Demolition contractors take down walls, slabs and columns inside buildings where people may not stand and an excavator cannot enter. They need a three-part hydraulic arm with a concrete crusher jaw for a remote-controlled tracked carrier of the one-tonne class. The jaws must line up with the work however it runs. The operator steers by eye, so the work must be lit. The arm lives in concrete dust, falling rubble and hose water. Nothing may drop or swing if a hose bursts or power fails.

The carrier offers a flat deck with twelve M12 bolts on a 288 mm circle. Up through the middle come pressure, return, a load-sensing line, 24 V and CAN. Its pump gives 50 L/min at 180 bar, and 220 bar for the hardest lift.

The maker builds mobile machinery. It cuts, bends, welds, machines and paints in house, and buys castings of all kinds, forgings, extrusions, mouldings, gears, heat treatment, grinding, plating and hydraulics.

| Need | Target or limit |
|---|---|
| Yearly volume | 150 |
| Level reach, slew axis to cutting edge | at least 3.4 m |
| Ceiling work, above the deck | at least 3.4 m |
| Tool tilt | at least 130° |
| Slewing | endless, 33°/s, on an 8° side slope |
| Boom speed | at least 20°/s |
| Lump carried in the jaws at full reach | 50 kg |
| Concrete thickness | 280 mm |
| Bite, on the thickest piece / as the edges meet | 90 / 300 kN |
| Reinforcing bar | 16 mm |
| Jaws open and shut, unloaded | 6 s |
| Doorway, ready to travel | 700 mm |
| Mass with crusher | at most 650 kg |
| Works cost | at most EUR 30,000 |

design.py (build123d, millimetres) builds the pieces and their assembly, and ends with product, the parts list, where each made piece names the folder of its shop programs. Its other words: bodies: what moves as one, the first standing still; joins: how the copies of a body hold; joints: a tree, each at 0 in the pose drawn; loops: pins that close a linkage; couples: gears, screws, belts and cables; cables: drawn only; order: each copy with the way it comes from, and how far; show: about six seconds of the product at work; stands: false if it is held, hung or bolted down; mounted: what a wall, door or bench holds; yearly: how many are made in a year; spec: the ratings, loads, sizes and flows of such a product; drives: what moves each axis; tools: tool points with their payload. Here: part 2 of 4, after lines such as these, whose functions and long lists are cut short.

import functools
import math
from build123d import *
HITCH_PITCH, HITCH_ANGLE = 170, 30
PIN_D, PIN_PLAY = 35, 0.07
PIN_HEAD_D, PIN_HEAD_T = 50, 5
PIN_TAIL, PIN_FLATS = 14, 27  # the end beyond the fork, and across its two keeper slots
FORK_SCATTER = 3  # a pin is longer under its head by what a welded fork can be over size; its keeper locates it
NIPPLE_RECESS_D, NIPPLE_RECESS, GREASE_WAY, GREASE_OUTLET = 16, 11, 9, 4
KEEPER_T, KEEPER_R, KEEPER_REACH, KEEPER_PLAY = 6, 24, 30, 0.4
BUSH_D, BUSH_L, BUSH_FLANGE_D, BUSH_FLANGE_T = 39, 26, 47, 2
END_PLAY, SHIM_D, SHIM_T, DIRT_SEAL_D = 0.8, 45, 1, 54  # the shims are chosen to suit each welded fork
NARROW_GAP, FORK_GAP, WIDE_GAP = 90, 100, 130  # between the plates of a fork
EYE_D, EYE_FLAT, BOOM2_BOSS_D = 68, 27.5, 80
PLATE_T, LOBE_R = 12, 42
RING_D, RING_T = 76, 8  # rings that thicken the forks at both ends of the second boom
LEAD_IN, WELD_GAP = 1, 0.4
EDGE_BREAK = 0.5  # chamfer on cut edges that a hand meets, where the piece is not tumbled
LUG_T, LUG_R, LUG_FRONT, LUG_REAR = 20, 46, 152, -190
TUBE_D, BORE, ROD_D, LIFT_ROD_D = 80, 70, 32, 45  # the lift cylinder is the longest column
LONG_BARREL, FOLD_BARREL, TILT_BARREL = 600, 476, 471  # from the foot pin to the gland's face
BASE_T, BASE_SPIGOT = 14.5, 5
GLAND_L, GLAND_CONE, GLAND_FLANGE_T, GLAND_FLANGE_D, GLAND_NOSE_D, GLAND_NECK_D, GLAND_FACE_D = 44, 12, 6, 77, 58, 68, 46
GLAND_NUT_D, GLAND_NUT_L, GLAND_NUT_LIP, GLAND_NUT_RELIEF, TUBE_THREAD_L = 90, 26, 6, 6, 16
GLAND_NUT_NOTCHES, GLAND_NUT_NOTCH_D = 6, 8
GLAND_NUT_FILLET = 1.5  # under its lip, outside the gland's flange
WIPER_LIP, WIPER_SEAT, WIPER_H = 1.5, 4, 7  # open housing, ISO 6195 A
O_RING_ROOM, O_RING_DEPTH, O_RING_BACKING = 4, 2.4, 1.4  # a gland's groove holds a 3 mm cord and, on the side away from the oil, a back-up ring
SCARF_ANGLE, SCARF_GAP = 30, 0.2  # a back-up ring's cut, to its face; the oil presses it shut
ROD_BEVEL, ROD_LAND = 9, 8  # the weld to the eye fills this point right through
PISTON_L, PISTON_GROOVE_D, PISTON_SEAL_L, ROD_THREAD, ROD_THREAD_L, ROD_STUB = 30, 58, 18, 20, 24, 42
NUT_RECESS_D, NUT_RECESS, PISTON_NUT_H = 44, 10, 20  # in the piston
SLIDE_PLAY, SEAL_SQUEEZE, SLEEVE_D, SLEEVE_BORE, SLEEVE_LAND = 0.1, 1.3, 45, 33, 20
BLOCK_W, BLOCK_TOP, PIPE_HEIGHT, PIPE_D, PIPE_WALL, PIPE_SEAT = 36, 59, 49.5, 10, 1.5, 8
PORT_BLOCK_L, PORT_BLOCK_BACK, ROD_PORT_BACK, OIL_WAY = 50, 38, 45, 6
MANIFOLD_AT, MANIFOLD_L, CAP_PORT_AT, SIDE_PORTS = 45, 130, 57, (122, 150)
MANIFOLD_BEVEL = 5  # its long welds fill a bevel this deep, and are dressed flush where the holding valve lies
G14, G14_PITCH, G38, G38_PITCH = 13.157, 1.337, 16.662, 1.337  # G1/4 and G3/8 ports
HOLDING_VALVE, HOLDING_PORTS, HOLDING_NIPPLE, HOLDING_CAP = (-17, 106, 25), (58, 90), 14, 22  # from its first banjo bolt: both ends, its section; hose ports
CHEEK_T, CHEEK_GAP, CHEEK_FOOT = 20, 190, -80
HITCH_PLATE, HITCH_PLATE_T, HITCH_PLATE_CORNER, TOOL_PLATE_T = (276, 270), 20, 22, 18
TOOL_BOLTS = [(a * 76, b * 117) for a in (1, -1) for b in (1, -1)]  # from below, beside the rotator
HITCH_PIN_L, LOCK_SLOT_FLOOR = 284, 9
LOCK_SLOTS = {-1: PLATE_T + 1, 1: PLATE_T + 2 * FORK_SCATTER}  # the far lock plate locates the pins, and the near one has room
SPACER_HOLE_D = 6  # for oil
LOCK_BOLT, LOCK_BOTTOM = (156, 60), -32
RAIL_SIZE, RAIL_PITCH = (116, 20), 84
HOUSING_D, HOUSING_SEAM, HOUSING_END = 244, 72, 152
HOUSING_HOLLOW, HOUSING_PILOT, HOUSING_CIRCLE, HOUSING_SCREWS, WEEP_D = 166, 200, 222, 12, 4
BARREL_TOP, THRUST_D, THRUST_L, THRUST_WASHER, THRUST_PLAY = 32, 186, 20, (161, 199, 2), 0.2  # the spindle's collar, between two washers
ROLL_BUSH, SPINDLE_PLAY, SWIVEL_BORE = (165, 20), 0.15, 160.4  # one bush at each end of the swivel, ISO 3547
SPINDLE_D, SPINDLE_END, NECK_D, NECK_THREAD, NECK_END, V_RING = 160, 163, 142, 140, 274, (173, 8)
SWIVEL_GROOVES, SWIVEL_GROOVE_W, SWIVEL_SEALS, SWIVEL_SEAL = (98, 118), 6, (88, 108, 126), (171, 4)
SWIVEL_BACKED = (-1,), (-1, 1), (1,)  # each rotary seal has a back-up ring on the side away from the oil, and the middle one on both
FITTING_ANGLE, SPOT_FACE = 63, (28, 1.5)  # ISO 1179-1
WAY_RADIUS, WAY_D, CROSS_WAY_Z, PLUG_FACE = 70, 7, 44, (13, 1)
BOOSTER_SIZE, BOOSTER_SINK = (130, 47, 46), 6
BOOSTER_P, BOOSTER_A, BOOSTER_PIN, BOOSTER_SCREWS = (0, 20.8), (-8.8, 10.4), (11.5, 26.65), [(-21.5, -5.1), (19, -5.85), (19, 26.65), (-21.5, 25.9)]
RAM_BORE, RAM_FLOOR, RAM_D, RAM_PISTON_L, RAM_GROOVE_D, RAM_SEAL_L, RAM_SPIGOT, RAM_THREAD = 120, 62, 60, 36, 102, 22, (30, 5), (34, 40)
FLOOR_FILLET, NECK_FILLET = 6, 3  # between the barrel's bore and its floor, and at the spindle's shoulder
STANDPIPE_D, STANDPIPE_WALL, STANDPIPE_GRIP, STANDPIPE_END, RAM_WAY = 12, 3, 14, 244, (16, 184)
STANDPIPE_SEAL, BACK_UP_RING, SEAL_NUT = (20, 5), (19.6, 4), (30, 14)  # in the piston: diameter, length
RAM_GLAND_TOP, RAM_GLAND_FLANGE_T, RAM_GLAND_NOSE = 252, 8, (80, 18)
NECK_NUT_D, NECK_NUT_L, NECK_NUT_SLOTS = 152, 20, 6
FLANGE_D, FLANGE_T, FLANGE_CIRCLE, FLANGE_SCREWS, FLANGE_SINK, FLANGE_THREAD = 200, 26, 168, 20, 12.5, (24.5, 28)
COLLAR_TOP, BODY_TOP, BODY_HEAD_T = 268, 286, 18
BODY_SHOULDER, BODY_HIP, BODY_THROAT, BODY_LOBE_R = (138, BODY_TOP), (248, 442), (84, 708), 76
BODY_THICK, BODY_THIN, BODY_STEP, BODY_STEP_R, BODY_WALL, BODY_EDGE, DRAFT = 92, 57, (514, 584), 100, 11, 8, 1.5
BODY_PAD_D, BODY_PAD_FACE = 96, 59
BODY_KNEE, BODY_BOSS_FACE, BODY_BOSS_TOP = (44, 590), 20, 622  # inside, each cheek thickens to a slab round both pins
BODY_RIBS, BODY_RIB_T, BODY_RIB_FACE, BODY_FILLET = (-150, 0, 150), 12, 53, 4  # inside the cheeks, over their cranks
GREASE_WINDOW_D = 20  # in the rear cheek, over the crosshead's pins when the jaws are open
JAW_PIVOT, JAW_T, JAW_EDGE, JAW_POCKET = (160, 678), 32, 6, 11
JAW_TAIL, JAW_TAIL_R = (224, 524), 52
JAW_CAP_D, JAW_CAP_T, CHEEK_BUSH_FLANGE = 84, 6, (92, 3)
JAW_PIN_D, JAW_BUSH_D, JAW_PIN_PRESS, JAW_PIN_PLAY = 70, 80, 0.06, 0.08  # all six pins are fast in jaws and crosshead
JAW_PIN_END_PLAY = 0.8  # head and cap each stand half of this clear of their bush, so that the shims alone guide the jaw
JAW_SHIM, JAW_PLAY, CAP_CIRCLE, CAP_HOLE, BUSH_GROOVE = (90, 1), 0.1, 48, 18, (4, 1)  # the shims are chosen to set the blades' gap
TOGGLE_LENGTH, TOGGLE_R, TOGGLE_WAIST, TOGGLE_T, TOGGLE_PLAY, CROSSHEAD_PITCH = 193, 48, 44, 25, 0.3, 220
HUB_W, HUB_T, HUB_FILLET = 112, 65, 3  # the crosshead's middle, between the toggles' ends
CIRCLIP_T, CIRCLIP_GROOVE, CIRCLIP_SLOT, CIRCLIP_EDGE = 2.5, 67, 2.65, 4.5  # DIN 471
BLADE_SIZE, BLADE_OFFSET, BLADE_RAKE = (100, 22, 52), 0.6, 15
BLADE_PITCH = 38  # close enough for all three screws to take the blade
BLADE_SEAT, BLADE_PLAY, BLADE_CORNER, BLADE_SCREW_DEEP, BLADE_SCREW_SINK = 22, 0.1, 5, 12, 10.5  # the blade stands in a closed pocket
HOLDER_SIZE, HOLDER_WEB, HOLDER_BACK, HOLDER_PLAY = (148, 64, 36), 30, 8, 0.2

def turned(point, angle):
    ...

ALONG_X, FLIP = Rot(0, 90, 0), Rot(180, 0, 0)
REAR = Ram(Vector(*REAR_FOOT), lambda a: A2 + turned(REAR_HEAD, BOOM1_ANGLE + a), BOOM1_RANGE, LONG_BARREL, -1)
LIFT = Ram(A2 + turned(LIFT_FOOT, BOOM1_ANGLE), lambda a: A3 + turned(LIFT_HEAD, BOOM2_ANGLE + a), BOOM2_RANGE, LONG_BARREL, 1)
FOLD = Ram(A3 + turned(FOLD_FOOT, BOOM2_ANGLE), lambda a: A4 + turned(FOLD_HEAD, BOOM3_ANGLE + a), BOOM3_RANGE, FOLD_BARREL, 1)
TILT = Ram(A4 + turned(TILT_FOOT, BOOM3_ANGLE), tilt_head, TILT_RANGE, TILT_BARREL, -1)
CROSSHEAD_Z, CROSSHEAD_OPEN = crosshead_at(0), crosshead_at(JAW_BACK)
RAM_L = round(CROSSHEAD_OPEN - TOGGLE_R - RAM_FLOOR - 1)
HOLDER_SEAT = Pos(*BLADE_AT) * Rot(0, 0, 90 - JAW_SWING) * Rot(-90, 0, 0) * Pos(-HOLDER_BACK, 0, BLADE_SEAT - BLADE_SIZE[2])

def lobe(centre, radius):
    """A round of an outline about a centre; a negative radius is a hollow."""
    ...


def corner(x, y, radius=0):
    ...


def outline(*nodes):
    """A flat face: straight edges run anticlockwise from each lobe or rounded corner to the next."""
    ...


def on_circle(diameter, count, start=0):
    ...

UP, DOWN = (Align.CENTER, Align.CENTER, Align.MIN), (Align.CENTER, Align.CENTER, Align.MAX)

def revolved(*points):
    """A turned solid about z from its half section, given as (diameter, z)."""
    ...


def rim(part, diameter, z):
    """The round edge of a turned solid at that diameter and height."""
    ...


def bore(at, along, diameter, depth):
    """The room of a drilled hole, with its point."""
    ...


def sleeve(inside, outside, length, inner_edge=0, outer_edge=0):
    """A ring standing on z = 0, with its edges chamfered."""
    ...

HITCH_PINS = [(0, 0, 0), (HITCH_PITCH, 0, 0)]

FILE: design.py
def make_hook():
    with BuildPart() as hook:
        with BuildSketch():
            add(outline(corner(9, -114), corner(-9, -114), lobe((0, -162), 36)))
            add(outline(lobe((4, -142), 6), lobe((0, -162), 19)), mode=Mode.SUBTRACT)
        extrude(amount=8, both=True)
        chamfer([e for e in hook.edges() if abs(abs(e.center().Z) - 8) < 1e-3 and e.center().Y < -114.5], 3)
        with Locations((26, -140, 8), (26, -140, -8)):
            Box(30, 26, 11, mode=Mode.SUBTRACT)  # the latch is thinner than the hook
        with Locations(Pos(0, -114) * Rot(-90, 0, 0)):
            add(revolved((0, 0), (10, 0), (10, 10), (16, 10), (16, 17), (0, 17)))  # its shank turns in the swivel
    return hook.part


# ================================================================ pivots

KEEPER_SLOT = KEEPER_T + KEEPER_PLAY


def grease_outlet(length):
    """From the tail of a pin of that length: its middle, as far as a drill reaches."""
    return min(length / 2, 108 - GREASE_OUTLET)


def fork_pin(grip, spare=FORK_SCATTER):
    """A headed pin; z = 0 is the fork's far face. Two slots take the keeper, and the nipple sits in the tail."""
    d, head = PIN_D - PIN_PLAY, grip + spare
    with BuildPart() as pin:
        add(revolved((0, -PIN_TAIL), (d - 2 * LEAD_IN, -PIN_TAIL), (d, LEAD_IN - PIN_TAIL), (d, head), (PIN_HEAD_D, head), (PIN_HEAD_D, head + PIN_HEAD_T - 1),
                     (PIN_HEAD_D - 2, head + PIN_HEAD_T), (0, head + PIN_HEAD_T)))
        with Locations(*[(0, way * (PIN_FLATS + PIN_D) / 2, KEEPER_PLAY / 2) for way in (1, -1)]):
            Box(PIN_D, PIN_D, KEEPER_SLOT, align=DOWN, mode=Mode.SUBTRACT)
        add(grease_holes(-PIN_TAIL, [grease_outlet(grip + 2 * PIN_TAIL) - PIN_TAIL]), mode=Mode.SUBTRACT)
    return pin.part


def grease_holes(tail, outlets, diameter=PIN_D):
    """From an M10x1 nipple, sunk in a pin's tail, to cross holes at these heights."""
    return [Pos(0, 0, tail) * Solid.make_cylinder(NIPPLE_RECESS_D / 2, NIPPLE_RECESS), Pos(0, 0, tail) * Solid.make_cylinder(5, NIPPLE_RECESS + 9),
            bore((0, 0, tail), (0, 0, 1), GREASE_WAY, max(outlets) + GREASE_OUTLET - tail), *[bore((0, diameter / 2, z), (0, -1, 0), GREASE_OUTLET, diameter / 2) for z in outlets]]


LUG_GRIP, ROCKER_GRIP, FORK_GRIP, NARROW_GRIP = WIDE_GAP + 2 * LUG_T, WIDE_GAP + 2 * PLATE_T, FORK_GAP + 2 * PLATE_T, NARROW_GAP + 2 * PLATE_T
BOOM_GRIP = FORK_GRIP + 2 * RING_T


def make_lug_pin():
    return fork_pin(LUG_GRIP)


def make_rocker_pin():
    """The rockers are loose plates, which head and keeper hold on; the shims set their width."""
    return fork_pin(ROCKER_GRIP, 0)


def make_boom_pin():
    return fork_pin(BOOM_GRIP)


def make_fork_pin():
    return fork_pin(FORK_GRIP)


def make_narrow_pin():
    return fork_pin(NARROW_GRIP)


def make_keeper():
    """A fork that straddles the pin's flats; its screw lies toward +x."""
    mouth = (PIN_FLATS + KEEPER_PLAY) / 2
    with BuildPart() as keeper:
        with BuildSketch():
            add(outline(corner(-16, -KEEPER_R, 3), corner(14, -KEEPER_R, 20), lobe((KEEPER_REACH, 0), 10), corner(14, KEEPER_R, 20), corner(-16, KEEPER_R, 3),
                        corner(-16, mouth, 2), corner(PIN_D / 2 + 1, mouth, 7), corner(PIN_D / 2 + 1, -mouth, 7), corner(-16, -mouth, 2)))
            with Locations((KEEPER_REACH, 0)):
                Circle(4.5, mode=Mode.SUBTRACT)
        extrude(amount=KEEPER_T)
    return keeper.part


def make_bush():
    # Sold 0.08 over its seat, and drawn as pressed in
    return revolved((PIN_D, BUSH_FLANGE_T - BUSH_L), (BUSH_D - 1, BUSH_FLANGE_T - BUSH_L), (BUSH_D, BUSH_FLANGE_T - BUSH_L + 1), (BUSH_D, 0), (BUSH_FLANGE_D, 0),
                    (BUSH_FLANGE_D, BUSH_FLANGE_T), (PIN_D, BUSH_FLANGE_T))


def make_dirt_seal():
    """Stretched over the bush's flange, round the shim."""
    return sleeve(BUSH_FLANGE_D - 1.4, DIRT_SEAL_D, BUSH_FLANGE_T + SHIM_T + END_PLAY / 2)


def make_nipple():
    with BuildPart() as nipple:
        add(revolved((0, -5.5), (8.8, -5.5), (10, -4.9), (10, 0), (6, 0), (6, 3), (4.9, 4.4), (4.9, 5.8), (6.5, 6.8), (6.5, 7.9), (3.2, 10.5), (0, 10.5)))
        with BuildSketch():
            RegularPolygon(5.5, 6, major_radius=False, rotation=30)
        extrude(amount=3)
        with Locations((0, 0, 3)):
            Cylinder(1.25, 8.5, align=DOWN, mode=Mode.SUBTRACT)
    return nipple.part


# ================================================================ cylinders

TUBE_START = EYE_FLAT + BASE_T
GLAND_SEAT = GLAND_CONE + GLAND_FLANGE_T  # from the gland's face to the tube's end


def make_cylinder_base():
    spigot = BORE - WELD_GAP
    return revolved((0, 0), (TUBE_D - 10, 0), (TUBE_D, 5), (TUBE_D, BASE_T), (spigot, BASE_T), (spigot, BASE_T + BASE_SPIGOT - 1), (spigot - 2, BASE_T + BASE_SPIGOT), (0, BASE_T + BASE_SPIGOT))


def cylinder_tube(barrel):
    """Honed tube, threaded M80x2 for the gland nut; z counts from the foot pin."""
    end = barrel - GLAND_SEAT
    with BuildPart() as tube:
        add(revolved((BORE, TUBE_START), (TUBE_D, TUBE_START), (TUBE_D, end - 1.5), (TUBE_D - 3, end), (BORE + 2, end), (BORE, end - 3)))
        for z in (CAP_PORT_AT, barrel - ROD_PORT_BACK):
            add(bore((0, TUBE_D / 2, z), (0, -1, 0), OIL_WAY, 10), mode=Mode.SUBTRACT)
    return tube.part


def make_long_tube():
    return cylinder_tube(LONG_BARREL)


def make_fold_tube():
    return cylinder_tube(FOLD_BARREL)


def make_tilt_tube():
    return cylinder_tube(TILT_BARREL)


GLAND_GROOVES = dict(o_ring=(-28, O_RING_ROOM + O_RING_BACKING, BORE - 2 * O_RING_DEPTH), seal=(-32, 8, 42), wiper=(-WIPER_LIP - WIPER_SEAT, WIPER_SEAT, ROD_D + 8))  # from the gland's face: start, width, diameter


def cylinder_gland(size):
    """For a rod of that size."""
    body, rod, more = BORE - SLIDE_PLAY, size + SLIDE_PLAY, size - ROD_D
    with BuildPart() as gland:
        add(revolved((rod + 2, -GLAND_L), (GLAND_NOSE_D, -GLAND_L), (GLAND_NOSE_D, 8 - GLAND_L), (body - 2, 8 - GLAND_L), (body, 10 - GLAND_L), (body, -GLAND_SEAT), (GLAND_FLANGE_D, -GLAND_SEAT),
                     (GLAND_FLANGE_D, -GLAND_CONE), (GLAND_NECK_D, -GLAND_CONE), (GLAND_NECK_D, -7), (GLAND_FACE_D + more, 0), (size + 5, 0), (size + 5, -WIPER_LIP - 1), (rod, -WIPER_LIP - 1), (rod, 1 - GLAND_L)))
        for start, width, diameter in GLAND_GROOVES.values():
            with Locations((0, 0, start)):
                add(sleeve(diameter, TUBE_D, width) if diameter > GLAND_NOSE_D else sleeve(size, diameter + more, width), mode=Mode.SUBTRACT)
    return gland.part


def make_gland():
    return cylinder_gland(ROD_D)


def make_lift_gland():
    return cylinder_gland(LIFT_ROD_D)


GLAND_NUT_SLOTS = on_circle(GLAND_NUT_D + 2, GLAND_NUT_NOTCHES)


def make_gland_nut():
    """M80x2; z = 0 is the underside of its lip, which is notched for a hook spanner."""
    low, lip = GLAND_NUT_LIP - GLAND_NUT_L, GLAND_NECK_D + 0.5
    with BuildPart() as nut:
        add(revolved((TUBE_D, low), (GLAND_NUT_D - 2, low), (GLAND_NUT_D, low + 1), (GLAND_NUT_D, GLAND_NUT_LIP - 3), (GLAND_NUT_D - 8, GLAND_NUT_LIP), (lip, GLAND_NUT_LIP), (lip, 0),
                     (TUBE_D + 0.5, 0), (TUBE_D + 0.5, -GLAND_NUT_RELIEF), (TUBE_D, -GLAND_NUT_RELIEF)))
        fillet(rim(nut, TUBE_D + 0.5, 0), GLAND_NUT_FILLET)
        with Locations(*[(x, y, -2) for x, y in GLAND_NUT_SLOTS]):
            Cylinder(GLAND_NUT_NOTCH_D / 2, GLAND_NUT_L, align=UP, mode=Mode.SUBTRACT)
    return nut.part


def piston_body(diameter, length, groove, seal, hole, edge=1):
    """Its chamfer toward the cylinder's floor, edge, clears the corner there."""
    land = (length - seal) / 2
    return [(hole, 0), (diameter - 2 * edge, 0), (diameter, edge), (diameter, land), (groove, land), (groove, length - land), (diameter, length - land), (diameter, length - 1), (diameter - 2, length)]


PISTON_RING_GROOVE = (18, 4, ROD_THREAD + 4.8)  # start, width, diameter


def make_piston():
    start, width, diameter = PISTON_RING_GROOVE
    return revolved(*piston_body(BORE - SLIDE_PLAY, PISTON_L, PISTON_GROOVE_D, PISTON_SEAL_L, NUT_RECESS_D), (ROD_THREAD + 1, PISTON_L), (ROD_THREAD, PISTON_L - 0.5),
                    (ROD_THREAD, start + width), (diameter, start + width), (diameter, start), (ROD_THREAD, start), (ROD_THREAD, NUT_RECESS), (NUT_RECESS_D, NUT_RECESS))


def piston_rod(length, rod=ROD_D):
    """Hard chromed; its stub is threaded M20x1.5 for the piston's nut. A thicker rod narrows to the same weld at its eye."""
    neck = [(ROD_D, length - ROD_BEVEL)] if rod > ROD_D else []
    seat = ROD_THREAD - 0.04
    return revolved((0, 0), (ROD_THREAD - 2, 0), (ROD_THREAD, 1), (ROD_THREAD, ROD_THREAD_L), (seat, ROD_THREAD_L), (seat, ROD_STUB), (rod - 2, ROD_STUB), (rod, ROD_STUB + 3),
                    (rod, length - ROD_BEVEL - (rod - ROD_D) / 2), *neck, (ROD_LAND, length), (0, length))


def make_rear_rod():
    return piston_rod(REAR.rod)


def make_lift_rod():
    return piston_rod(LIFT.rod, LIFT_ROD_D)


def make_fold_rod():
    return piston_rod(FOLD.rod)


def make_tilt_rod():
    return piston_rod(TILT.rod)


def stop_sleeve(length, rod=ROD_D):
    """Ends the stroke of a long cylinder; a short land next to the piston is pressed on the rod."""
    land, outside, inside = rod - 0.07, SLEEVE_D + rod - ROD_D, SLEEVE_BORE + rod - ROD_D
    return revolved((land, 0), (outside - 2, 0), (outside, 1), (outside, length - 1), (outside - 2, length), (inside, length), (inside, SLEEVE_LAND + 2), (land, SLEEVE_LAND))


def make_rear_sleeve():
    return stop_sleeve(REAR.sleeve)


def make_lift_sleeve():
    return stop_sleeve(LIFT.sleeve, LIFT_ROD_D)


def saddle_bevel(depth):
    """Its root on the tube, and its edge on the block's side, level with the tube's crown."""
    root = BLOCK_W / 2 - depth
    return Vector(root, math.sqrt((TUBE_D / 2) ** 2 - root**2)), Vector(BLOCK_W / 2, TUBE_D / 2)


def saddle_block(length, holes, bevel=0):
    """A block that is welded on the tube, with its oil ways: (at, along, diameter, depth)."""
    with BuildPart() as block:
        with BuildSketch():
            Rectangle(BLOCK_W, BLOCK_TOP, align=(Align.CENTER, Align.MIN))
            Circle(TUBE_D / 2, mode=Mode.SUBTRACT)
            if bevel:
                root, edge = saddle_bevel(bevel)
                groove = Polygon(edge, root, (edge.X, 0), align=None, mode=Mode.SUBTRACT)
                mirror(groove, Plane.YZ, mode=Mode.SUBTRACT)
        extrude(amount=length)
        for hole in holes:
            add(bore(*hole), mode=Mode.SUBTRACT)
    return block.part


PIPE_HOLE = PIPE_D + 0.1  # brazed
PORT_BLOCK_WAY = PORT_BLOCK_L + PORT_BLOCK_BACK - ROD_PORT_BACK
PORT_BLOCK_HOLES = [((0, PIPE_HEIGHT, 0), (0, 0, 1), PIPE_HOLE, PIPE_SEAT + 1), ((0, PIPE_HEIGHT, 0), (0, 0, 1), OIL_WAY, PORT_BLOCK_WAY),
                    ((0, TUBE_D / 2, PORT_BLOCK_WAY), (0, 1, 0), OIL_WAY, PIPE_HEIGHT - TUBE_D / 2)]


def make_port_block():
    return saddle_block(PORT_BLOCK_L, PORT_BLOCK_HOLES)


def manifold_holes(hand):
    cap, rod = (z - MANIFOLD_AT for z in SIDE_PORTS)
    return [((0, PIPE_HEIGHT, 0), (0, 0, 1), 7, cap), ((0, TUBE_D / 2, CAP_PORT_AT - MANIFOLD_AT), (0, 1, 0), OIL_WAY, PIPE_HEIGHT - TUBE_D / 2),
            ((0, PIPE_HEIGHT, MANIFOLD_L), (0, 0, -1), PIPE_HOLE, PIPE_SEAT + 1), ((0, PIPE_HEIGHT, MANIFOLD_L), (0, 0, -1), OIL_WAY, MANIFOLD_L - rod),
            *[((hand * BLOCK_W / 2, PIPE_HEIGHT, z), (-hand, 0, 0), 11.8, BLOCK_W / 2 + 2) for z in (cap, rod)]]


def manifold(hand):
    with BuildPart() as block:
        add(saddle_block(MANIFOLD_L, manifold_holes(hand), MANIFOLD_BEVEL))
        with Locations((0, PIPE_HEIGHT, 0)):
            Cylinder(4, 10, align=UP, mode=Mode.SUBTRACT)  # M8x1, for the plug
        with Locations(*[Plane(origin=(hand * BLOCK_W / 2, PIPE_HEIGHT, z - MANIFOLD_AT), z_dir=(-hand, 0, 0)) for z in SIDE_PORTS]):
            Cylinder(G14 / 2, 13, align=UP, mode=Mode.SUBTRACT)
    return block.part


def make_right_manifold():
    return manifold(1)


def make_left_manifold():
    return manifold(-1)


PIPE_START = MANIFOLD_AT + MANIFOLD_L - PIPE_SEAT


def pipe_length(barrel):
    return barrel - PORT_BLOCK_BACK - PORT_BLOCK_L + PIPE_SEAT - PIPE_START


def make_long_pipe():
    return sleeve(PIPE_D - 2 * PIPE_WALL, PIPE_D, pipe_length(LONG_BARREL))


def make_fold_pipe():
    return sleeve(PIPE_D - 2 * PIPE_WALL, PIPE_D, pipe_length(FOLD_BARREL))


def make_tilt_pipe():
    return sleeve(PIPE_D - 2 * PIPE_WALL, PIPE_D, pipe_length(TILT_BARREL))


BANJO_HOLES = [(z - SIDE_PORTS[0], 0) for z in SIDE_PORTS]


def make_holding_valve():
    """Lies on a manifold's side, with x along the barrel; a counterbalance cartridge is screwed into each end."""
    rear, front, side = HOLDING_VALVE
    with BuildPart() as valve:
        with Locations(((rear + front) / 2, 0)):
            Box(front - rear, side, side, align=UP)
        with BuildSketch(Plane.YZ.offset(rear - HOLDING_CAP)):
            with Locations((0, side / 2)):
                RegularPolygon(9.5, 6, major_radius=False, rotation=30)
        extrude(amount=front - rear + 2 * HOLDING_CAP)
        with BuildSketch(Plane.XY.offset(side)):
            with Locations(*[(x, 0) for x in HOLDING_PORTS]):
                RegularPolygon(9.5, 6, major_radius=False, rotation=30)
        extrude(amount=HOLDING_NIPPLE)
        with Locations(*BANJO_HOLES):
            Hole(13.5 / 2)
    return valve.part


def make_banjo_bolt():
    grip = HOLDING_VALVE[2]
    with BuildPart() as bolt:
        with BuildSketch():
            RegularPolygon(9.5, 6, major_radius=False, rotation=30)
        extrude(amount=5.5)
        Cylinder(G14 / 2, grip + 11, align=DOWN)
        add([bore((0, 0, -grip - 11), (0, 0, 1), OIL_WAY, grip / 2 + 14), bore((-G14, 0, -grip / 2), (1, 0, 0), 5, 2 * G14)], mode=Mode.SUBTRACT)
    return bolt.part


def wiper(rod):
    """Its scraping lip stands out of the gland."""
    return revolved((rod + 1, 0), (rod + 8, 0), (rod + 8, WIPER_SEAT), (rod + 4.6, WIPER_SEAT), (rod + 1.5, WIPER_H), (rod, WIPER_H), (rod, WIPER_H - 1), (rod + 1, WIPER_SEAT))


def cup_seal(inside, outside, height, squeeze=0):
    """Drawn free: its inner lip is smaller than the rod by the squeeze."""
    wall, inner = outside - inside, inside - squeeze
    return revolved((inside + 0.1 * wall, 0), (outside - 0.1 * wall, 0), (outside, 0.4 * height), (outside, 0.9 * height), (outside - 0.15 * wall, height), (inside + 0.5 * wall, 0.55 * height),
                    (inside + 0.15 * wall, height), (inner, 0.9 * height), (inner, 0.4 * height))


def piston_seal(groove, barrel, length):
    """Drawn free: the barrel squeezes its middle by an eighth. Its ends are the guide bands."""
    free, quarter = barrel + (barrel - groove) / 7, length / 4
    return revolved((groove, 0), (barrel, 0), (barrel, quarter), (free, quarter + 2), (free, length - quarter - 2), (barrel, length - quarter), (barrel, length), (groove, length))


def o_ring(inside, cord):
    with BuildPart() as ring:
        Torus((inside + cord) / 2, cord / 2)
    return ring.part


def seal_backing(outside, depth=O_RING_DEPTH):
    """Fills its groove's whole depth, and so shuts the gap behind the seal. It opens at its scarf cut to go in."""
    with BuildPart() as ring:
        add(sleeve(outside - 2 * depth, outside, O_RING_BACKING))
        with Locations(Pos(outside / 2, 0, O_RING_BACKING / 2) * Rot(SCARF_ANGLE, 0, 0)):
            Box(4 * depth, 4 * O_RING_BACKING, SCARF_GAP, mode=Mode.SUBTRACT)
    return ring.part


# ================================================================ hitch

RAIL_MIDDLE = (HITCH_PITCH / 2, LOCK_BOTTOM - RAIL_SIZE[1] / 2)
RAIL_SCREWS = [(RAIL_MIDDLE[0] + way * RAIL_PITCH / 2, RAIL_MIDDLE[1]) for way in (1, -1)]


def make_cheek():
    rear, front = (HITCH_PITCH - HITCH_PLATE[0]) / 2 + 8, (HITCH_PITCH + HITCH_PLATE[0]) / 2 - 14
    shape = outline(corner(rear, CHEEK_FOOT), corner(front, CHEEK_FOOT), lobe((HITCH_PITCH, 10), 48), lobe(LOCK_BOLT, 22), corner(112, 54, 30), corner(60, 40, 60),
                    lobe((12, 76), -36), lobe((14, 124), 8), lobe((-18, 74), 58), corner(-104, -12, 90))
    with BuildPart() as cheek:
        with BuildSketch():
            add(shape)
        extrude(amount=CHEEK_T)
        chamfer(cheek.edges().filter_by(Plane.XY), EDGE_BREAK)
        with Locations(*[pin[:2] for pin in HITCH_PINS]):
            Hole(PIN_D / 2)
        with Locations(LOCK_BOLT):
            Hole(8)  # M16
        with Locations(*RAIL_SCREWS):
            Hole(4)  # M8
    return cheek.part


SPACER_L = (CHEEK_GAP - WIDE_GAP) / 2
SPACER_HOLE = ((EYE_D / 2, 0, SPACER_L / 2), (-1, 0, 0), SPACER_HOLE_D, (EYE_D - PIN_D) / 2 + 2)


def make_hitch_spacer():
    with BuildPart() as spacer:
        add(sleeve(PIN_D, EYE_D, SPACER_L, 0, LEAD_IN))
        add(bore(*SPACER_HOLE), mode=Mode.SUBTRACT)
    return spacer.part


def hitch_plate_outline():
    (long, wide), cut = (size / 2 for size in HITCH_PLATE), HITCH_PLATE_CORNER
    quarter = [(wide, long - cut), (wide - cut, long)]
    half = quarter + [(-x, y) for x, y in quarter[::-1]]
    return outline(*[corner(x, y, 6) for x, y in half], *[corner(-x, -y, 6) for x, y in half])


def make_hitch_plate():
    with BuildPart() as plate:
        with BuildSketch():
            add(hitch_plate_outline())
        extrude(amount=HITCH_PLATE_T)
        with Locations(*TOOL_BOLTS):
            Hole(8)  # M16
    return plate.part


LOCK_SLOT_AT = CHEEK_GAP / 2 + CHEEK_T + PLATE_T / 2


def make_hitch_pin():
    d, half = PIN_D - PIN_PLAY, HITCH_PIN_L / 2
    with BuildPart() as pin:
        add(revolved((0, -half), (d - 4, -half), (d, 2 - half), (d, half - 2), (d - 4, half), (0, half)))
        for side, width in LOCK_SLOTS.items():
            with Locations((0, -LOCK_SLOT_FLOOR, side * LOCK_SLOT_AT)):
                Box(PIN_D, PIN_D, width, align=(Align.CENTER, Align.MAX, Align.CENTER), mode=Mode.SUBTRACT)
        add(grease_holes(-half, [grease_outlet(HITCH_PIN_L) - half]), mode=Mode.SUBTRACT)
    return pin.part


def make_lock_plate():
    """Its bar lies in the slots of both hitch pins."""
    top = -LOCK_SLOT_FLOOR - KEEPER_PLAY / 2
    with BuildPart() as plate:
        with BuildSketch():
            add(outline(corner(-20, LOCK_BOTTOM, 8), corner(HITCH_PITCH + 20, LOCK_BOTTOM, 8), corner(HITCH_PITCH + 20, top, 3), corner(138, top, 6), lobe(LOCK_BOLT, 19),
                        corner(84, top, 12), corner(-20, top, 3)))
            with Locations(LOCK_BOLT):
                Circle(17.5 / 2, mode=Mode.SUBTRACT)
        extrude(amount=PLATE_T)
    return plate.part


def make_lock_rail():
    with BuildPart() as rail:
        Box(*RAIL_SIZE, PLATE_T, align=UP)
        with GridLocations(RAIL_PITCH, 0, 2, 1):
            Hole(4.5)
    return rail.part


# ================================================================ rotator

HOUSING_HOLES = on_circle(HOUSING_CIRCLE, HOUSING_SCREWS, FITTING_ANGLE + 15)
HOUSING_SINK, HOUSING_THREAD = 10.5, (23, 27)  # M10: counterbore in the tool plate; thread and hole in the swivel housing
FLANGE_HOLES = on_circle(FLANGE_CIRCLE, FLANGE_SCREWS, 180 / FLANGE_SCREWS)
PORTS = [(turned((1, 0), FITTING_ANGLE + 180 * k), z) for k, z in enumerate(SWIVEL_GROOVES)]  # open, close
PORT_RADIUS = HOUSING_D / 2 - SPOT_FACE[1]
THRUST_FACE, SWIVEL_START = BARREL_TOP - THRUST_PLAY - THRUST_WASHER[2], BARREL_TOP + THRUST_L + THRUST_WASHER[2]
ROLL_BUSHES = SWIVEL_START, HOUSING_END - ROLL_BUSH[1]
SEAL_GROOVES = [(z + sum(backed) * O_RING_BACKING / 2, SWIVEL_SEAL[1] + len(backed) * O_RING_BACKING) for z, backed in zip(SWIVEL_SEALS, SWIVEL_BACKED)]  # middle, width
SEAL_BACKINGS = [z + side * (SWIVEL_SEAL[1] + O_RING_BACKING) / 2 for z, backed in zip(SWIVEL_SEALS, SWIVEL_BACKED) for side in backed]
WEEP_WAY = turned((1, 0), FITTING_ANGLE + 210)
WEEP_HOLE = (tuple(WEEP_WAY * (HOUSING_D / 2) + Vector(0, 0, CROSS_WAY_Z)), tuple(-WEEP_WAY), WEEP_D, (HOUSING_D - HOUSING_PILOT) / 2 + 1)


def make_tool_plate():
    with BuildPart() as plate:
        with BuildSketch():
            add(hitch_plate_outline())
            Circle(HOUSING_HOLLOW / 2, mode=Mode.SUBTRACT)  # the booster turns in here
        extrude(amount=TOOL_PLATE_T)
        with Locations(*TOOL_BOLTS):
            Hole(17.5 / 2)
        with Locations(*[Pos(x, y) * FLIP for x, y in HOUSING_HOLES]):
            CounterBoreHole(5.5, 17.5 / 2, HOUSING_SINK)
    return plate.part


def make_upper_housing():
    """Shuts in the spindle's collar, and is centred on the swivel housing's spigot."""
    with BuildPart() as housing:
        add(revolved((HOUSING_HOLLOW, 0), (HOUSING_D, 0), (HOUSING_D, HOUSING_SEAM - 1), (HOUSING_D - 2, HOUSING_SEAM), (HOUSING_PILOT + 2, HOUSING_SEAM), (HOUSING_PILOT, HOUSING_SEAM - 1),
                     (HOUSING_PILOT, THRUST_FACE), (HOUSING_HOLLOW, THRUST_FACE)))
        with Locations(*HOUSING_HOLES):
            Hole(5.5)
        add(bore(*WEEP_HOLE), mode=Mode.SUBTRACT)
    return housing.part


def make_swivel_housing():
    """Carries both of the spindle's bushes, with the seals and oil grooves between them."""
    seal_d, (seat, bush_l), spigot = SWIVEL_SEAL[0], ROLL_BUSH, HOUSING_PILOT - 0.08
    with BuildPart() as housing:
        add(revolved((seat, SWIVEL_START + 0.5), (seat + 1, SWIVEL_START), (spigot - 2, SWIVEL_START), (spigot, SWIVEL_START + 1), (spigot, HOUSING_SEAM), (HOUSING_D - 2, HOUSING_SEAM),
                     (HOUSING_D, HOUSING_SEAM + 1), (HOUSING_D, HOUSING_END - 2), (HOUSING_D - 4, HOUSING_END), (seat + 1, HOUSING_END), (seat, HOUSING_END - 0.5),
                     (seat, HOUSING_END - bush_l), (SWIVEL_BORE, HOUSING_END - bush_l), (SWIVEL_BORE, SWIVEL_START + bush_l), (seat, SWIVEL_START + bush_l)))
        for z, width in SEAL_GROOVES:
            with Locations((0, 0, z)):
                Cylinder(seal_d / 2, width, mode=Mode.SUBTRACT)
        with Locations(*[(0, 0, z) for z in SWIVEL_GROOVES]):
            Cylinder(seal_d / 2, SWIVEL_GROOVE_W, mode=Mode.SUBTRACT)
        for x, y in HOUSING_HOLES:
            add(tapped_hole((x, y, HOUSING_SEAM), (0, 0, 1), 10, 8.5, *HOUSING_THREAD), mode=Mode.SUBTRACT)
        for way, z in PORTS:
            mouth = way * PORT_RADIUS + Vector(0, 0, z)
            add([spot_face(mouth, way, *SPOT_FACE), *tapped_hole(mouth, -way, G38, 15.25, 14.5, 18), bore(mouth, -way, WAY_D, PORT_RADIUS - seal_d / 2 + 1)], mode=Mode.SUBTRACT)
    return housing.part


def make_rotary_backing():
    """Rides on the spindle."""
    return seal_backing(SWIVEL_SEAL[0], (SWIVEL_SEAL[0] - SPINDLE_D + SPINDLE_PLAY) / 2)


def make_thrust_washer():
    return sleeve(*THRUST_WASHER)


def make_v_ring():
    """Stretched on the spindle; its lip runs on the housing's face, z = 0."""
    (outside, high), inside = V_RING, SPINDLE_D - SEAL_SQUEEZE
    return revolved((inside, 2.5), (outside - 2, 0), (outside, 0), (inside + 5, 3), (outside - 3, 4), (outside - 3, high), (inside, high))


def spot_face(at, outward, diameter, depth):
    return Solid.make_cylinder(diameter / 2, depth + 1, Plane(origin=at, z_dir=outward))


def tapped_hole(at, along, thread, core, thread_depth, depth):
    return [bore(at, along, core, depth), Solid.make_cylinder(thread / 2, thread_depth + 1, Plane(origin=at, z_dir=along).offset(-1))]


def make_elbow():
    with BuildPart() as elbow:
        Cylinder(G38 / 2, 12, align=DOWN)
        with BuildSketch():
            RegularPolygon(11, 6, major_radius=False)
        extrude(amount=7)
        with Locations((0, 0, 7)):
            Box(20, 20, 20, align=UP)
        with BuildSketch(Plane.YZ.offset(10)):
            with Locations((0, 17)):
                RegularPolygon(9.5, 6, major_radius=False)
        extrude(amount=16)
        add([bore((0, 0, -12), (0, 0, 1), 8, 29), bore((26, 0, 17), (-1, 0, 0), 8, 26)], mode=Mode.SUBTRACT)
    return elbow.part


BOOSTER_SEAT = Pos(0, 0, BARREL_TOP) * Rot(0, 0, FITTING_ANGLE + 90)  # its port P lies toward the closing line's way


def on_seat(point):
    return tuple((BOOSTER_SEAT * Pos(*point)).position)


def make_booster():
    """Lies below z = 0; four unevenly spaced screws and a pin let it on one way only."""
    with BuildPart() as booster:
        with Locations((sum(x for x, _ in BOOSTER_SCREWS) / 4, BOOSTER_A[1])):
            Box(*BOOSTER_SIZE, align=DOWN)
        chamfer(booster.edges().filter_by(Axis.X), 1.5)
        with Locations(*[Pos(x, y, -BOOSTER_SIZE[2]) * FLIP for x, y in BOOSTER_SCREWS]):
            CounterBoreHole(5.5 / 2, 9.5 / 2, BOOSTER_SINK)
        with Locations(BOOSTER_P, BOOSTER_A, (0, 0)):
            Cylinder(OIL_WAY / 2, 12, align=DOWN, mode=Mode.SUBTRACT)
        with Locations(BOOSTER_PIN):
            Cylinder(1.5, 3, align=UP)
    return booster.part


# ================================================================ crusher

FLANGE_TOP = COLLAR_TOP - FLANGE_T
NECK_THREAD_START = FLANGE_TOP - NECK_NUT_L - 6
STANDPIPE_SEAT, STANDPIPE_RUN = STANDPIPE_D + 0.04, STANDPIPE_D - 0.03  # pressed into the barrel; f7 in its seal
STANDPIPE_START = RAM_FLOOR - STANDPIPE_GRIP
SPINDLE_RUN, PLUG_RADIUS = SPINDLE_D - SPINDLE_PLAY, THRUST_D / 2 - PLUG_FACE[1]
# Each line runs from its groove to a long way, and across the collar to the booster: the closing line to P, the opening line to T and the standpipe
LONG_WAYS = [(tuple(way * WAY_RADIUS + Vector(0, 0, BARREL_TOP)), (0, 0, 1), WAY_D, z + 2 - BARREL_TOP) for way, z in PORTS]
CROSS_WAYS = [(tuple(way * PLUG_RADIUS + Vector(0, 0, CROSS_WAY_Z)), tuple(-way), WAY_D, PLUG_RADIUS - end) for (way, _), end in zip(PORTS, (0, BOOSTER_P[1]))]

GROOVE_WAYS = [(tuple(way * (SPINDLE_D / 2) + Vector(0, 0, z)), tuple(-way), OIL_WAY, SPINDLE_D / 2 - WAY_RADIUS) for way, z in PORTS]
SEAT_HOLES = [(on_seat(port), (0, 0, 1), diameter, depth) for port, diameter, depth in (
    ((0, 0), OIL_WAY, RAM_FLOOR - BARREL_TOP + 1), (BOOSTER_A, OIL_WAY, RAM_FLOOR - BARREL_TOP + 1), (BOOSTER_P, OIL_WAY, CROSS_WAY_Z - BARREL_TOP), (BOOSTER_PIN, 4, 4))]
BOOSTER_THREAD, PLUG_THREAD = (11.5, 14), 10


def make_neck_barrel():
    """The jaws' cylinder, and the spindle of the rotator; its mouth is threaded M140x2."""
    under = BARREL_TOP + THRUST_L
    with BuildPart() as barrel:
        add(revolved((0, BARREL_TOP), (THRUST_D - 2, BARREL_TOP), (THRUST_D, BARREL_TOP + 1), (THRUST_D, under - 1), (THRUST_D - 2, under), (SPINDLE_RUN, under),
                     (SPINDLE_RUN, SPINDLE_END - 3), (SPINDLE_D - 2, SPINDLE_END), (NECK_D, SPINDLE_END), (NECK_D, NECK_THREAD_START - 1), (NECK_THREAD, NECK_THREAD_START),
                     (NECK_THREAD, NECK_END - 1.5), (NECK_THREAD - 3, NECK_END), (RAM_BORE + 3, NECK_END), (RAM_BORE, NECK_END - 4), (RAM_BORE, RAM_FLOOR), (0, RAM_FLOOR)))
        fillet(rim(barrel, RAM_BORE, RAM_FLOOR), FLOOR_FILLET)
        fillet(rim(barrel, NECK_D, SPINDLE_END), NECK_FILLET)
        add([bore(*way) for way in GROOVE_WAYS + SEAT_HOLES], mode=Mode.SUBTRACT)
        add(bore((0, 0, RAM_FLOOR), (0, 0, -1), STANDPIPE_D, STANDPIPE_GRIP), mode=Mode.SUBTRACT)
        for mouth, along, diameter, depth in LONG_WAYS + CROSS_WAYS:
            add(tapped_hole(mouth, along, 8, diameter, PLUG_THREAD, depth), mode=Mode.SUBTRACT)  # M8x1
        for mouth, along, *_ in CROSS_WAYS:
            add(spot_face(mouth, -Vector(along), *PLUG_FACE), mode=Mode.SUBTRACT)
        for screw in BOOSTER_SCREWS:
            add(tapped_hole(on_seat(screw), (0, 0, 1), 5, 4.2, *BOOSTER_THREAD), mode=Mode.SUBTRACT)
    return barrel.part


def make_standpipe():
    inside, length = STANDPIPE_D - 2 * STANDPIPE_WALL, STANDPIPE_END - STANDPIPE_START
    return revolved((inside, 0), (STANDPIPE_SEAT - 2 * LEAD_IN, 0), (STANDPIPE_SEAT, LEAD_IN), (STANDPIPE_SEAT, STANDPIPE_GRIP), (STANDPIPE_RUN, STANDPIPE_GRIP),
                    (STANDPIPE_RUN, length - LEAD_IN), (STANDPIPE_RUN - 2 * LEAD_IN, length), (inside, length))


def make_back_up_ring():
    """Rides on the standpipe behind its seal, and floats in the piston, which the barrel guides."""
    return sleeve(STANDPIPE_D + 0.05, *BACK_UP_RING)


SEAL_NUT_THREAD, SEAL_NUT_HOLES = (1, 9), on_circle(21, 2)


def make_seal_nut():
    """M30x1.5; z = 0 is the piston's face, and its nose seats on the floor of the thread's hole."""
    (diameter, length), (start, end), inside = SEAL_NUT, SEAL_NUT_THREAD, STANDPIPE_D + 0.5
    with BuildPart() as nut:
        add(revolved((inside, start), (diameter - 2, start), (diameter, start + 1), (diameter, end - 1), (diameter - 3, end + 0.5), (diameter - 3, length), (inside, length)))
        add([bore((x, y, start), (0, 0, 1), 4, 5) for x, y in SEAL_NUT_HOLES], mode=Mode.SUBTRACT)  # for the pin spanner
    return nut.part


def make_neck_nut():
    with BuildPart() as nut:
        add(sleeve(NECK_THREAD, NECK_NUT_D, NECK_NUT_L, 0, LEAD_IN))
        with PolarLocations(NECK_NUT_D / 2, NECK_NUT_SLOTS):
            Cylinder(3, NECK_NUT_L, align=UP, mode=Mode.SUBTRACT)  # for the hook spanner
    return nut.part


def make_neck_flange():
    with BuildPart() as flange:
        add(revolved((NECK_THREAD, 0), (FLANGE_D - 8, 0), (FLANGE_D, 8), (FLANGE_D, FLANGE_T - 1), (FLANGE_D - 2, FLANGE_T), (NECK_THREAD, FLANGE_T)))
        with Locations(*[Pos(x, y) * FLIP for x, y in FLANGE_HOLES]):
            CounterBoreHole(13.5 / 2, 19 / 2, FLANGE_SINK)
    return flange.part


RAM_OUTLET = RAM_PISTON_L + 6  # cross hole to the opening side
SEAL_FLOOR = SEAL_NUT[1] + STANDPIPE_SEAL[1] + BACK_UP_RING[1] + 0.5


def make_ram():
    (spigot_d, spigot_l), (nut_d, nut_l), seal_d = RAM_SPIGOT, SEAL_NUT, STANDPIPE_SEAL[0]
    with BuildPart() as ram:
        add(revolved(*piston_body(RAM_BORE - SLIDE_PLAY, RAM_PISTON_L, RAM_GROOVE_D, RAM_SEAL_L, 0, FLOOR_FILLET), (RAM_D, RAM_PISTON_L), (RAM_D, RAM_L - 3), (RAM_D - 2, RAM_L), (spigot_d - 0.1, RAM_L),
                     (spigot_d - 0.1, RAM_L + spigot_l - 0.5), (spigot_d - 1.1, RAM_L + spigot_l), (0, RAM_L + spigot_l)))
        add(revolved((0, 0), (nut_d, 0), (nut_d, nut_l - 2.5), (nut_d - 1.5, nut_l - 2.5), (nut_d - 1.5, nut_l), (seal_d + 0.6, nut_l), (seal_d, nut_l + 0.6), (seal_d, SEAL_FLOOR), (0, SEAL_FLOOR)),
            mode=Mode.SUBTRACT)
        add([bore((0, 0, 0), (0, 0, 1), *RAM_WAY), bore((RAM_D / 2, 0, RAM_OUTLET), (-1, 0, 0), OIL_WAY, RAM_D / 2),
             *tapped_hole((0, 0, RAM_L + spigot_l), (0, 0, -1), 20, 17.5, *RAM_THREAD)], mode=Mode.SUBTRACT)
    return ram.part


BODY_SEAT = NECK_END + RAM_GLAND_FLANGE_T
RAM_GLAND_FACE = BODY_SEAT + RAM_GLAND_NOSE[1]
RAM_GLAND_GROOVES = dict(o_ring=(RAM_GLAND_TOP + 8, O_RING_ROOM + O_RING_BACKING, RAM_BORE - 2 * O_RING_DEPTH), seal=(NECK_END - 2, 8, 70),
                         wiper=(RAM_GLAND_FACE - WIPER_LIP - WIPER_SEAT, WIPER_SEAT, RAM_D + 8))


def make_ram_gland():
    body, rod, nose_d, face = RAM_BORE - SLIDE_PLAY, RAM_D + SLIDE_PLAY, RAM_GLAND_NOSE[0], RAM_GLAND_FACE
    with BuildPart() as gland:
        add(revolved((RAM_D + 8, RAM_GLAND_TOP), (body - 2, RAM_GLAND_TOP), (body, RAM_GLAND_TOP + 2), (body, NECK_END), (NECK_THREAD - 1, NECK_END), (NECK_THREAD - 1, BODY_SEAT),
                     (nose_d - 0.2, BODY_SEAT), (nose_d - 0.2, face - 1), (nose_d - 2.2, face), (RAM_D + 5, face), (RAM_D + 5, face - WIPER_LIP - 1), (rod, face - WIPER_LIP - 1),
                     (rod, RAM_GLAND_TOP + 12), (RAM_D + 8, RAM_GLAND_TOP + 10)))
        for start, width, diameter in RAM_GLAND_GROOVES.values():
            with Locations((0, 0, start)):
                add(sleeve(diameter, RAM_BORE, width) if diameter > nose_d else sleeve(RAM_D, diameter, width), mode=Mode.SUBTRACT)
    return gland.part


def make_crosshead():
    """A thick hub on the ram, with an ear at each end between two toggles."""
    with BuildPart() as crosshead:
        with BuildSketch():
            SlotCenterToCenter(CROSSHEAD_PITCH, 2 * TOGGLE_R)
        extrude(amount=JAW_T / 2, both=True)
        Box(HUB_W, 2 * TOGGLE_R, HUB_T)
        fillet(crosshead.edges().filter_by(Axis.Y).filter_by(lambda e: abs(e.center().Z) < HUB_T / 2 - 1), HUB_FILLET)
        with Locations(*[(way * CROSSHEAD_PITCH / 2, 0, JAW_T / 2) for way in (1, -1)]):
            CounterSinkHole(JAW_PIN_D / 2, JAW_PIN_D / 2 + LEAD_IN, counter_sink_angle=90)
        with Locations(Plane(origin=(0, -TOGGLE_R, 0), z_dir=(0, -1, 0))):
            CounterBoreHole(11, RAM_SPIGOT[0] / 2, RAM_SPIGOT[1] + 1)
    return crosshead.part


def make_toggle():
    half, waist = TOGGLE_LENGTH / 2, TOGGLE_WAIST / 2
    neck = half - TOGGLE_R - 12
    with BuildPart() as toggle:
        with BuildSketch():
            add(outline(lobe((-half, 0), TOGGLE_R), corner(-neck, -waist, 30), corner(neck, -waist, 30), lobe((half, 0), TOGGLE_R), corner(neck, waist, 30), corner(-neck, waist, 30)))
            with GridLocations(TOGGLE_LENGTH, 0, 2, 1):
                Circle(JAW_BUSH_D / 2, mode=Mode.SUBTRACT)
        extrude(amount=TOGGLE_T)
    return toggle.part


def greased_bush(length):
    """Sold over size, and drawn as pressed in"""
    with BuildPart() as bush:
        add(sleeve(JAW_PIN_D, JAW_BUSH_D, length, 0.5, LEAD_IN))
        with Locations((0, 0, length / 2)):
            Cylinder(JAW_PIN_D / 2 + BUSH_GROOVE[1], BUSH_GROOVE[0], mode=Mode.SUBTRACT)
    return bush.part


TOGGLE_IN = JAW_T / 2 + TOGGLE_PLAY
TOGGLE_OUT = TOGGLE_IN + TOGGLE_T
TOGGLE_PIN_END = TOGGLE_OUT + CIRCLIP_SLOT + CIRCLIP_EDGE
TOGGLE_OUTLETS = [way * (TOGGLE_IN + TOGGLE_T / 2) for way in (1, -1)]
JAW_PIN_SEAT = JAW_PIN_D + JAW_PIN_PRESS


def make_toggle_pin():
    """Its middle is pressed into a jaw's tail or the crosshead; a toggle runs on each end, greased from one nipple."""
    d, groove, end = JAW_PIN_D - JAW_PIN_PLAY, TOGGLE_OUT + CIRCLIP_SLOT, TOGGLE_PIN_END
    half = [(JAW_PIN_SEAT, JAW_T / 2), (d, JAW_T / 2), (d, TOGGLE_OUT), (CIRCLIP_GROOVE, TOGGLE_OUT), (CIRCLIP_GROOVE, groove), (d, groove), (d, end - 1), (d - 2, end), (0, end)]
    with BuildPart() as pin:
        add(revolved(*[(d, -z) for d, z in half[::-1]], *half))
        add(grease_holes(-end, TOGGLE_OUTLETS, JAW_PIN_D), mode=Mode.SUBTRACT)
    return pin.part


def make_circlip():
    inner = CIRCLIP_GROOVE / 2
    with BuildPart() as ring:
        with BuildSketch():
            with Locations((0, 1.5)):
                Circle(inner + 5.1)
            with Locations((0, -inner - 3)):
                RectangleRounded(20, 10, 1)
            Circle(inner, mode=Mode.SUBTRACT)
            with Locations((-7, -inner - 4.5), (7, -inner - 4.5)):
                Circle(1.5, mode=Mode.SUBTRACT)  # for the pliers
            Rectangle(8, 2 * inner, align=(Align.CENTER, Align.MAX), mode=Mode.SUBTRACT)
        extrude(amount=CIRCLIP_T)
    return ring.part


BODY_PLANE = Plane.XZ  # its x is the tool's x, its y runs along the tool


def body_outline(top=BODY_TOP):
    right = [corner(BODY_SHOULDER[0], top, 16), corner(*BODY_HIP, 50), corner(BODY_HIP[0] - 6, BODY_STEP[1], 200), lobe(JAW_PIVOT, BODY_LOBE_R), corner(*BODY_THROAT, 40)]
    return outline(*right, *[(Vector(-c.X, c.Y), radius, rounding) for c, radius, rounding in right[::-1]])


def body_profile(reach, *right):
    """A prism along x, from the half of its section that lies toward +y."""
    with BuildPart() as prism:
        with BuildSketch(Plane.YZ):
            add(outline(*right, *[(Vector(-c.X, c.Y), r, rounding) for c, r, rounding in right[::-1]]))
        extrude(amount=reach, both=True)
    return prism.part


BODY_END = JAW_PIVOT[1] + 2 * BODY_LOBE_R


@functools.cache
def body_skin():
    """The casting's outside, parted at y = 0."""
    with BuildPart() as skin:
        with BuildSketch(BODY_PLANE):
            add(body_outline())
        extrude(amount=BODY_THICK + 1, taper=DRAFT)
        add(body_profile(400, corner(BODY_THICK, BODY_TOP - 10), corner(BODY_THICK, BODY_STEP[0], BODY_STEP_R), corner(BODY_THIN, BODY_STEP[1], BODY_STEP_R), corner(BODY_THIN, BODY_END)), mode=Mode.INTERSECT)
        cheek = [f for f in skin.faces() if f.normal_at().Y < -0.5]
        edges = [e for f in cheek for e in f.edges()]
        fillet([e for e in edges if sum(e.is_same(other) for other in edges) == 1], BODY_EDGE)
        mirror(about=BODY_PLANE)
    return skin.part


@functools.cache
def body_room():
    """The core: the room between the cheeks, less three ribs on each."""
    inside, head, half = BODY_THICK - BODY_WALL, BODY_TOP + BODY_HEAD_T, BODY_RIB_T / 2
    foot = half + BODY_FILLET + 1
    flank = [corner(half, BODY_RIB_FACE, BODY_FILLET), corner(half, inside, BODY_FILLET), corner(foot, inside), corner(foot, BODY_THICK)]
    with BuildPart() as room:
        add(body_profile(400, corner(inside, head, 10), corner(inside, BODY_STEP[0] - 3, BODY_STEP_R - BODY_WALL), corner(*BODY_KNEE, 40), corner(BODY_BOSS_FACE, BODY_BOSS_TOP, 30), corner(BODY_BOSS_FACE, BODY_END)))
        with BuildSketch(Plane.XY.offset(head)):
            with Locations(*[Pos(x, 0) * Rot(0, 0, turn) for x in BODY_RIBS for turn in (0, 180)]):
                add(outline(*flank, *[corner(-c.X, c.Y, rounding) for c, _, rounding in flank[::-1]]))
        extrude(amount=BODY_BOSS_TOP - head, mode=Mode.SUBTRACT)
    return room.part


def body_collar(top=COLLAR_TOP):
    with BuildPart() as collar:
        with Locations((0, 0, top)):
            Cylinder(FLANGE_D / 2 - 3, BODY_TOP + BODY_HEAD_T - 4 - top, align=UP)
        fillet(collar.edges().group_by(Axis.Z)[-1], 8)
    return collar.part


def body_pads(face=BODY_PAD_FACE):
    return [Solid.make_cone(BODY_PAD_D / 2 + 2, BODY_PAD_D / 2 + 2 - (face - BODY_THIN + 2) / 2, face - BODY_THIN + 2, Plane(origin=(a * JAW_PIVOT[0], b * (BODY_THIN - 2), JAW_PIVOT[1]), z_dir=(0, b, 0)))
            for a in (1, -1) for b in (1, -1)]


GREASE_WINDOWS = [((way * CROSSHEAD_PITCH / 2, -BODY_THICK, round(CROSSHEAD_OPEN)), (0, 1, 0), GREASE_WINDOW_D, BODY_WALL + 2) for way in (1, -1)]


def make_crusher_body():
    with BuildPart() as body:
        add(body_skin())
        add(body_collar())
        add(body_pads())
        add(body_room(), mode=Mode.SUBTRACT)
        with Locations(*[BODY_PLANE.location * Pos(way * JAW_PIVOT[0], JAW_PIVOT[1]) for way in (1, -1)]):
            Hole(JAW_BUSH_D / 2)
        with Locations(Pos(0, 0, COLLAR_TOP) * FLIP):
            CounterBoreHole(RAM_GLAND_NOSE[0] / 2, NECK_THREAD / 2 + 0.1, BODY_SEAT - COLLAR_TOP, 50)
        for x, y in FLANGE_HOLES:
            add(tapped_hole((x, y, COLLAR_TOP), (0, 0, 1), 12, 10.2, *FLANGE_THREAD), mode=Mode.SUBTRACT)
        with Locations(*[Plane(origin=mouth, z_dir=-Vector(along)) for mouth, along, *_ in GREASE_WINDOWS]):
            CounterSinkHole(GREASE_WINDOW_D / 2, GREASE_WINDOW_D / 2 + LEAD_IN, BODY_WALL + 2, counter_sink_angle=90)
    return body.part


def on_jaw(x, z):
    return tuple((HOLDER_SEAT * Pos(x, 0, z)).position)[:2]


def jaw_outline():
    half = HOLDER_SIZE[0] / 2
    return outline(corner(212, 430, 26), corner(384, 548, 110), corner(398, 640, 200), corner(336, 956, 50), corner(*on_jaw(half, -HOLDER_WEB), 7), corner(*on_jaw(-half - 8, -HOLDER_WEB), 7),
                   corner(180, 884, 30), corner(192, 800, 50), lobe(JAW_PIVOT, 90), corner(162, 566, 40), lobe(JAW_TAIL, JAW_TAIL_R))


def jaw_pocket():
    return outline(corner(280, 646, 30), corner(346, 606, 22), corner(368, 656, 40), corner(298, 946, 11), corner(226, 838, 40))


def make_jaw():
    with BuildPart() as jaw:
        with BuildSketch():
            add(jaw_outline())
        extrude(amount=JAW_T / 2, both=True)
        fillet(jaw.edges().filter_by(Plane.XY), JAW_EDGE)
        with BuildPart(mode=Mode.PRIVATE) as pocket:
            with BuildSketch(Plane.XY.offset(JAW_T / 2 - JAW_POCKET)):
                add(jaw_pocket())
            extrude(amount=JAW_POCKET + 1)
            fillet(pocket.edges().group_by(Axis.Z)[0], 5)
            mirror(about=Plane.XY)
        add(pocket.part, mode=Mode.SUBTRACT)
        with Locations(*[face for pin in (JAW_PIVOT, JAW_TAIL) for face in (Pos(*pin, JAW_T / 2), Pos(*pin, -JAW_T / 2) * FLIP)]):
            CounterSinkHole(JAW_PIN_D / 2, JAW_PIN_D / 2 + LEAD_IN, counter_sink_angle=90)
    return jaw.part


CHEEK_BUSH_L = BODY_PAD_FACE - JAW_T / 2 - JAW_SHIM[1] - JAW_PLAY / 2
CHEEK_BUSH_PRESS = 0.06  # its bore is ground over size by as much, and closes as it is pressed in
CHEEK_BUSH_BORE, CHEEK_BUSH_SEAT = JAW_PIN_SEAT + JAW_PIN_PLAY + CHEEK_BUSH_PRESS, JAW_BUSH_D + CHEEK_BUSH_PRESS  # the pin has one size all along, since its seat passes through a bush
JAW_PIN_OUT = BODY_PAD_FACE + CHEEK_BUSH_FLANGE[1] + JAW_PIN_END_PLAY / 2
JAW_PIN_OUTLET = 40  # from the jaw's middle plane
JAW_OUTLETS = [JAW_PIN_OUT + way * JAW_PIN_OUTLET for way in (1, -1)]
CAP_HOLES, CAP_THREAD = on_circle(CAP_CIRCLE, 3, -90), (20, 24)


def make_cheek_bush():
    """z = 0 is the body's pad."""
    (flange_d, flange_t), (width, depth), d, inside = CHEEK_BUSH_FLANGE, BUSH_GROOVE, CHEEK_BUSH_SEAT, CHEEK_BUSH_BORE
    with BuildPart() as bush:
        add(revolved((inside, -CHEEK_BUSH_L), (d - 1, -CHEEK_BUSH_L), (d, 2 - CHEEK_BUSH_L), (d, 0), (flange_d, 0), (flange_d, flange_t - EDGE_BREAK),
                     (flange_d - 2 * EDGE_BREAK, flange_t), (inside + 2, flange_t), (inside, flange_t - 1)))
        with Locations((0, 0, JAW_PIN_OUTLET - BODY_PAD_FACE)):
            Cylinder(JAW_PIN_D / 2 + depth, width, mode=Mode.SUBTRACT)  # for grease
    return bush.part


def make_jaw_pin():
    """Pressed into its jaw, down to a feeler under its head, it turns in both cheeks; z = 0 is its rear end, with the cap and the nipple."""
    d, grip = JAW_PIN_SEAT, 2 * JAW_PIN_OUT
    with BuildPart() as pin:
        add(revolved((0, 0), (d - 3, 0), (d, 3), (d, grip), (JAW_CAP_D, grip), (JAW_CAP_D, grip + JAW_CAP_T - 1), (JAW_CAP_D - 2, grip + JAW_CAP_T), (0, grip + JAW_CAP_T)))
        add(grease_holes(0, JAW_OUTLETS, JAW_PIN_D), mode=Mode.SUBTRACT)
        for x, y in CAP_HOLES:
            add(tapped_hole((x, y, 0), (0, 0, 1), 10, 8.5, *CAP_THREAD), mode=Mode.SUBTRACT)
    return pin.part


CAP_T = JAW_CAP_T + 2


def make_jaw_cap():
    """z = 0 is its outer face."""
    with BuildPart() as cap:
        add(revolved((CAP_HOLE, 0), (JAW_CAP_D - 2, 0), (JAW_CAP_D, 1), (JAW_CAP_D, CAP_T), (CAP_HOLE, CAP_T)))
        with Locations(*[Pos(x, y) * FLIP for x, y in CAP_HOLES]):
            CounterSinkHole(5.5, 22.4 / 2, counter_sink_angle=90)
    return cap.part


BLADE_SCREWS = [HOLDER_BACK + BLADE_PITCH * k for k in (-1, 0, 1)]


def blade_seat():
    """The screws draw the blade against the pocket's thick wall."""
    long, thick = (size + BLADE_PLAY for size in BLADE_SIZE[:2])
    return Pos(HOLDER_BACK, BLADE_OFFSET + thick / 2) * RectangleRounded(long, thick, BLADE_CORNER, mode=Mode.PRIVATE).face()


def make_holder():
    """Straddles the jaw's tip, and is welded to it in a jig that takes the pivot's bore; z = 0 is its front face."""
    with BuildPart() as holder:
        Box(*HOLDER_SIZE, align=DOWN)
        with Locations((0, 0, -HOLDER_WEB)):
            Box(HOLDER_SIZE[0], JAW_T + HOLDER_PLAY, HOLDER_SIZE[2], align=DOWN, mode=Mode.SUBTRACT)
        with BuildSketch():
            add(blade_seat())
        extrude(amount=-BLADE_SEAT, mode=Mode.SUBTRACT)
        with Locations(*[Plane.XZ.offset(HOLDER_SIZE[1] / 2).location * Pos(x, -BLADE_SCREW_DEEP) for x in BLADE_SCREWS]):
            CounterBoreHole(5.5, 17.5 / 2, BLADE_SCREW_SINK)
    return holder.part


def blade_corners(spare=0):
    """Seen from above; the chamfers clear the pocket's round corners."""
    half, thick, cut = BLADE_SIZE[0] / 2, BLADE_SIZE[1], BLADE_CORNER
    right = [(half - cut - spare, -spare), (half, cut), (half, thick - cut), (half - cut - spare, thick + spare)]
    return right + [(-x, y) for x, y in right[::-1]]
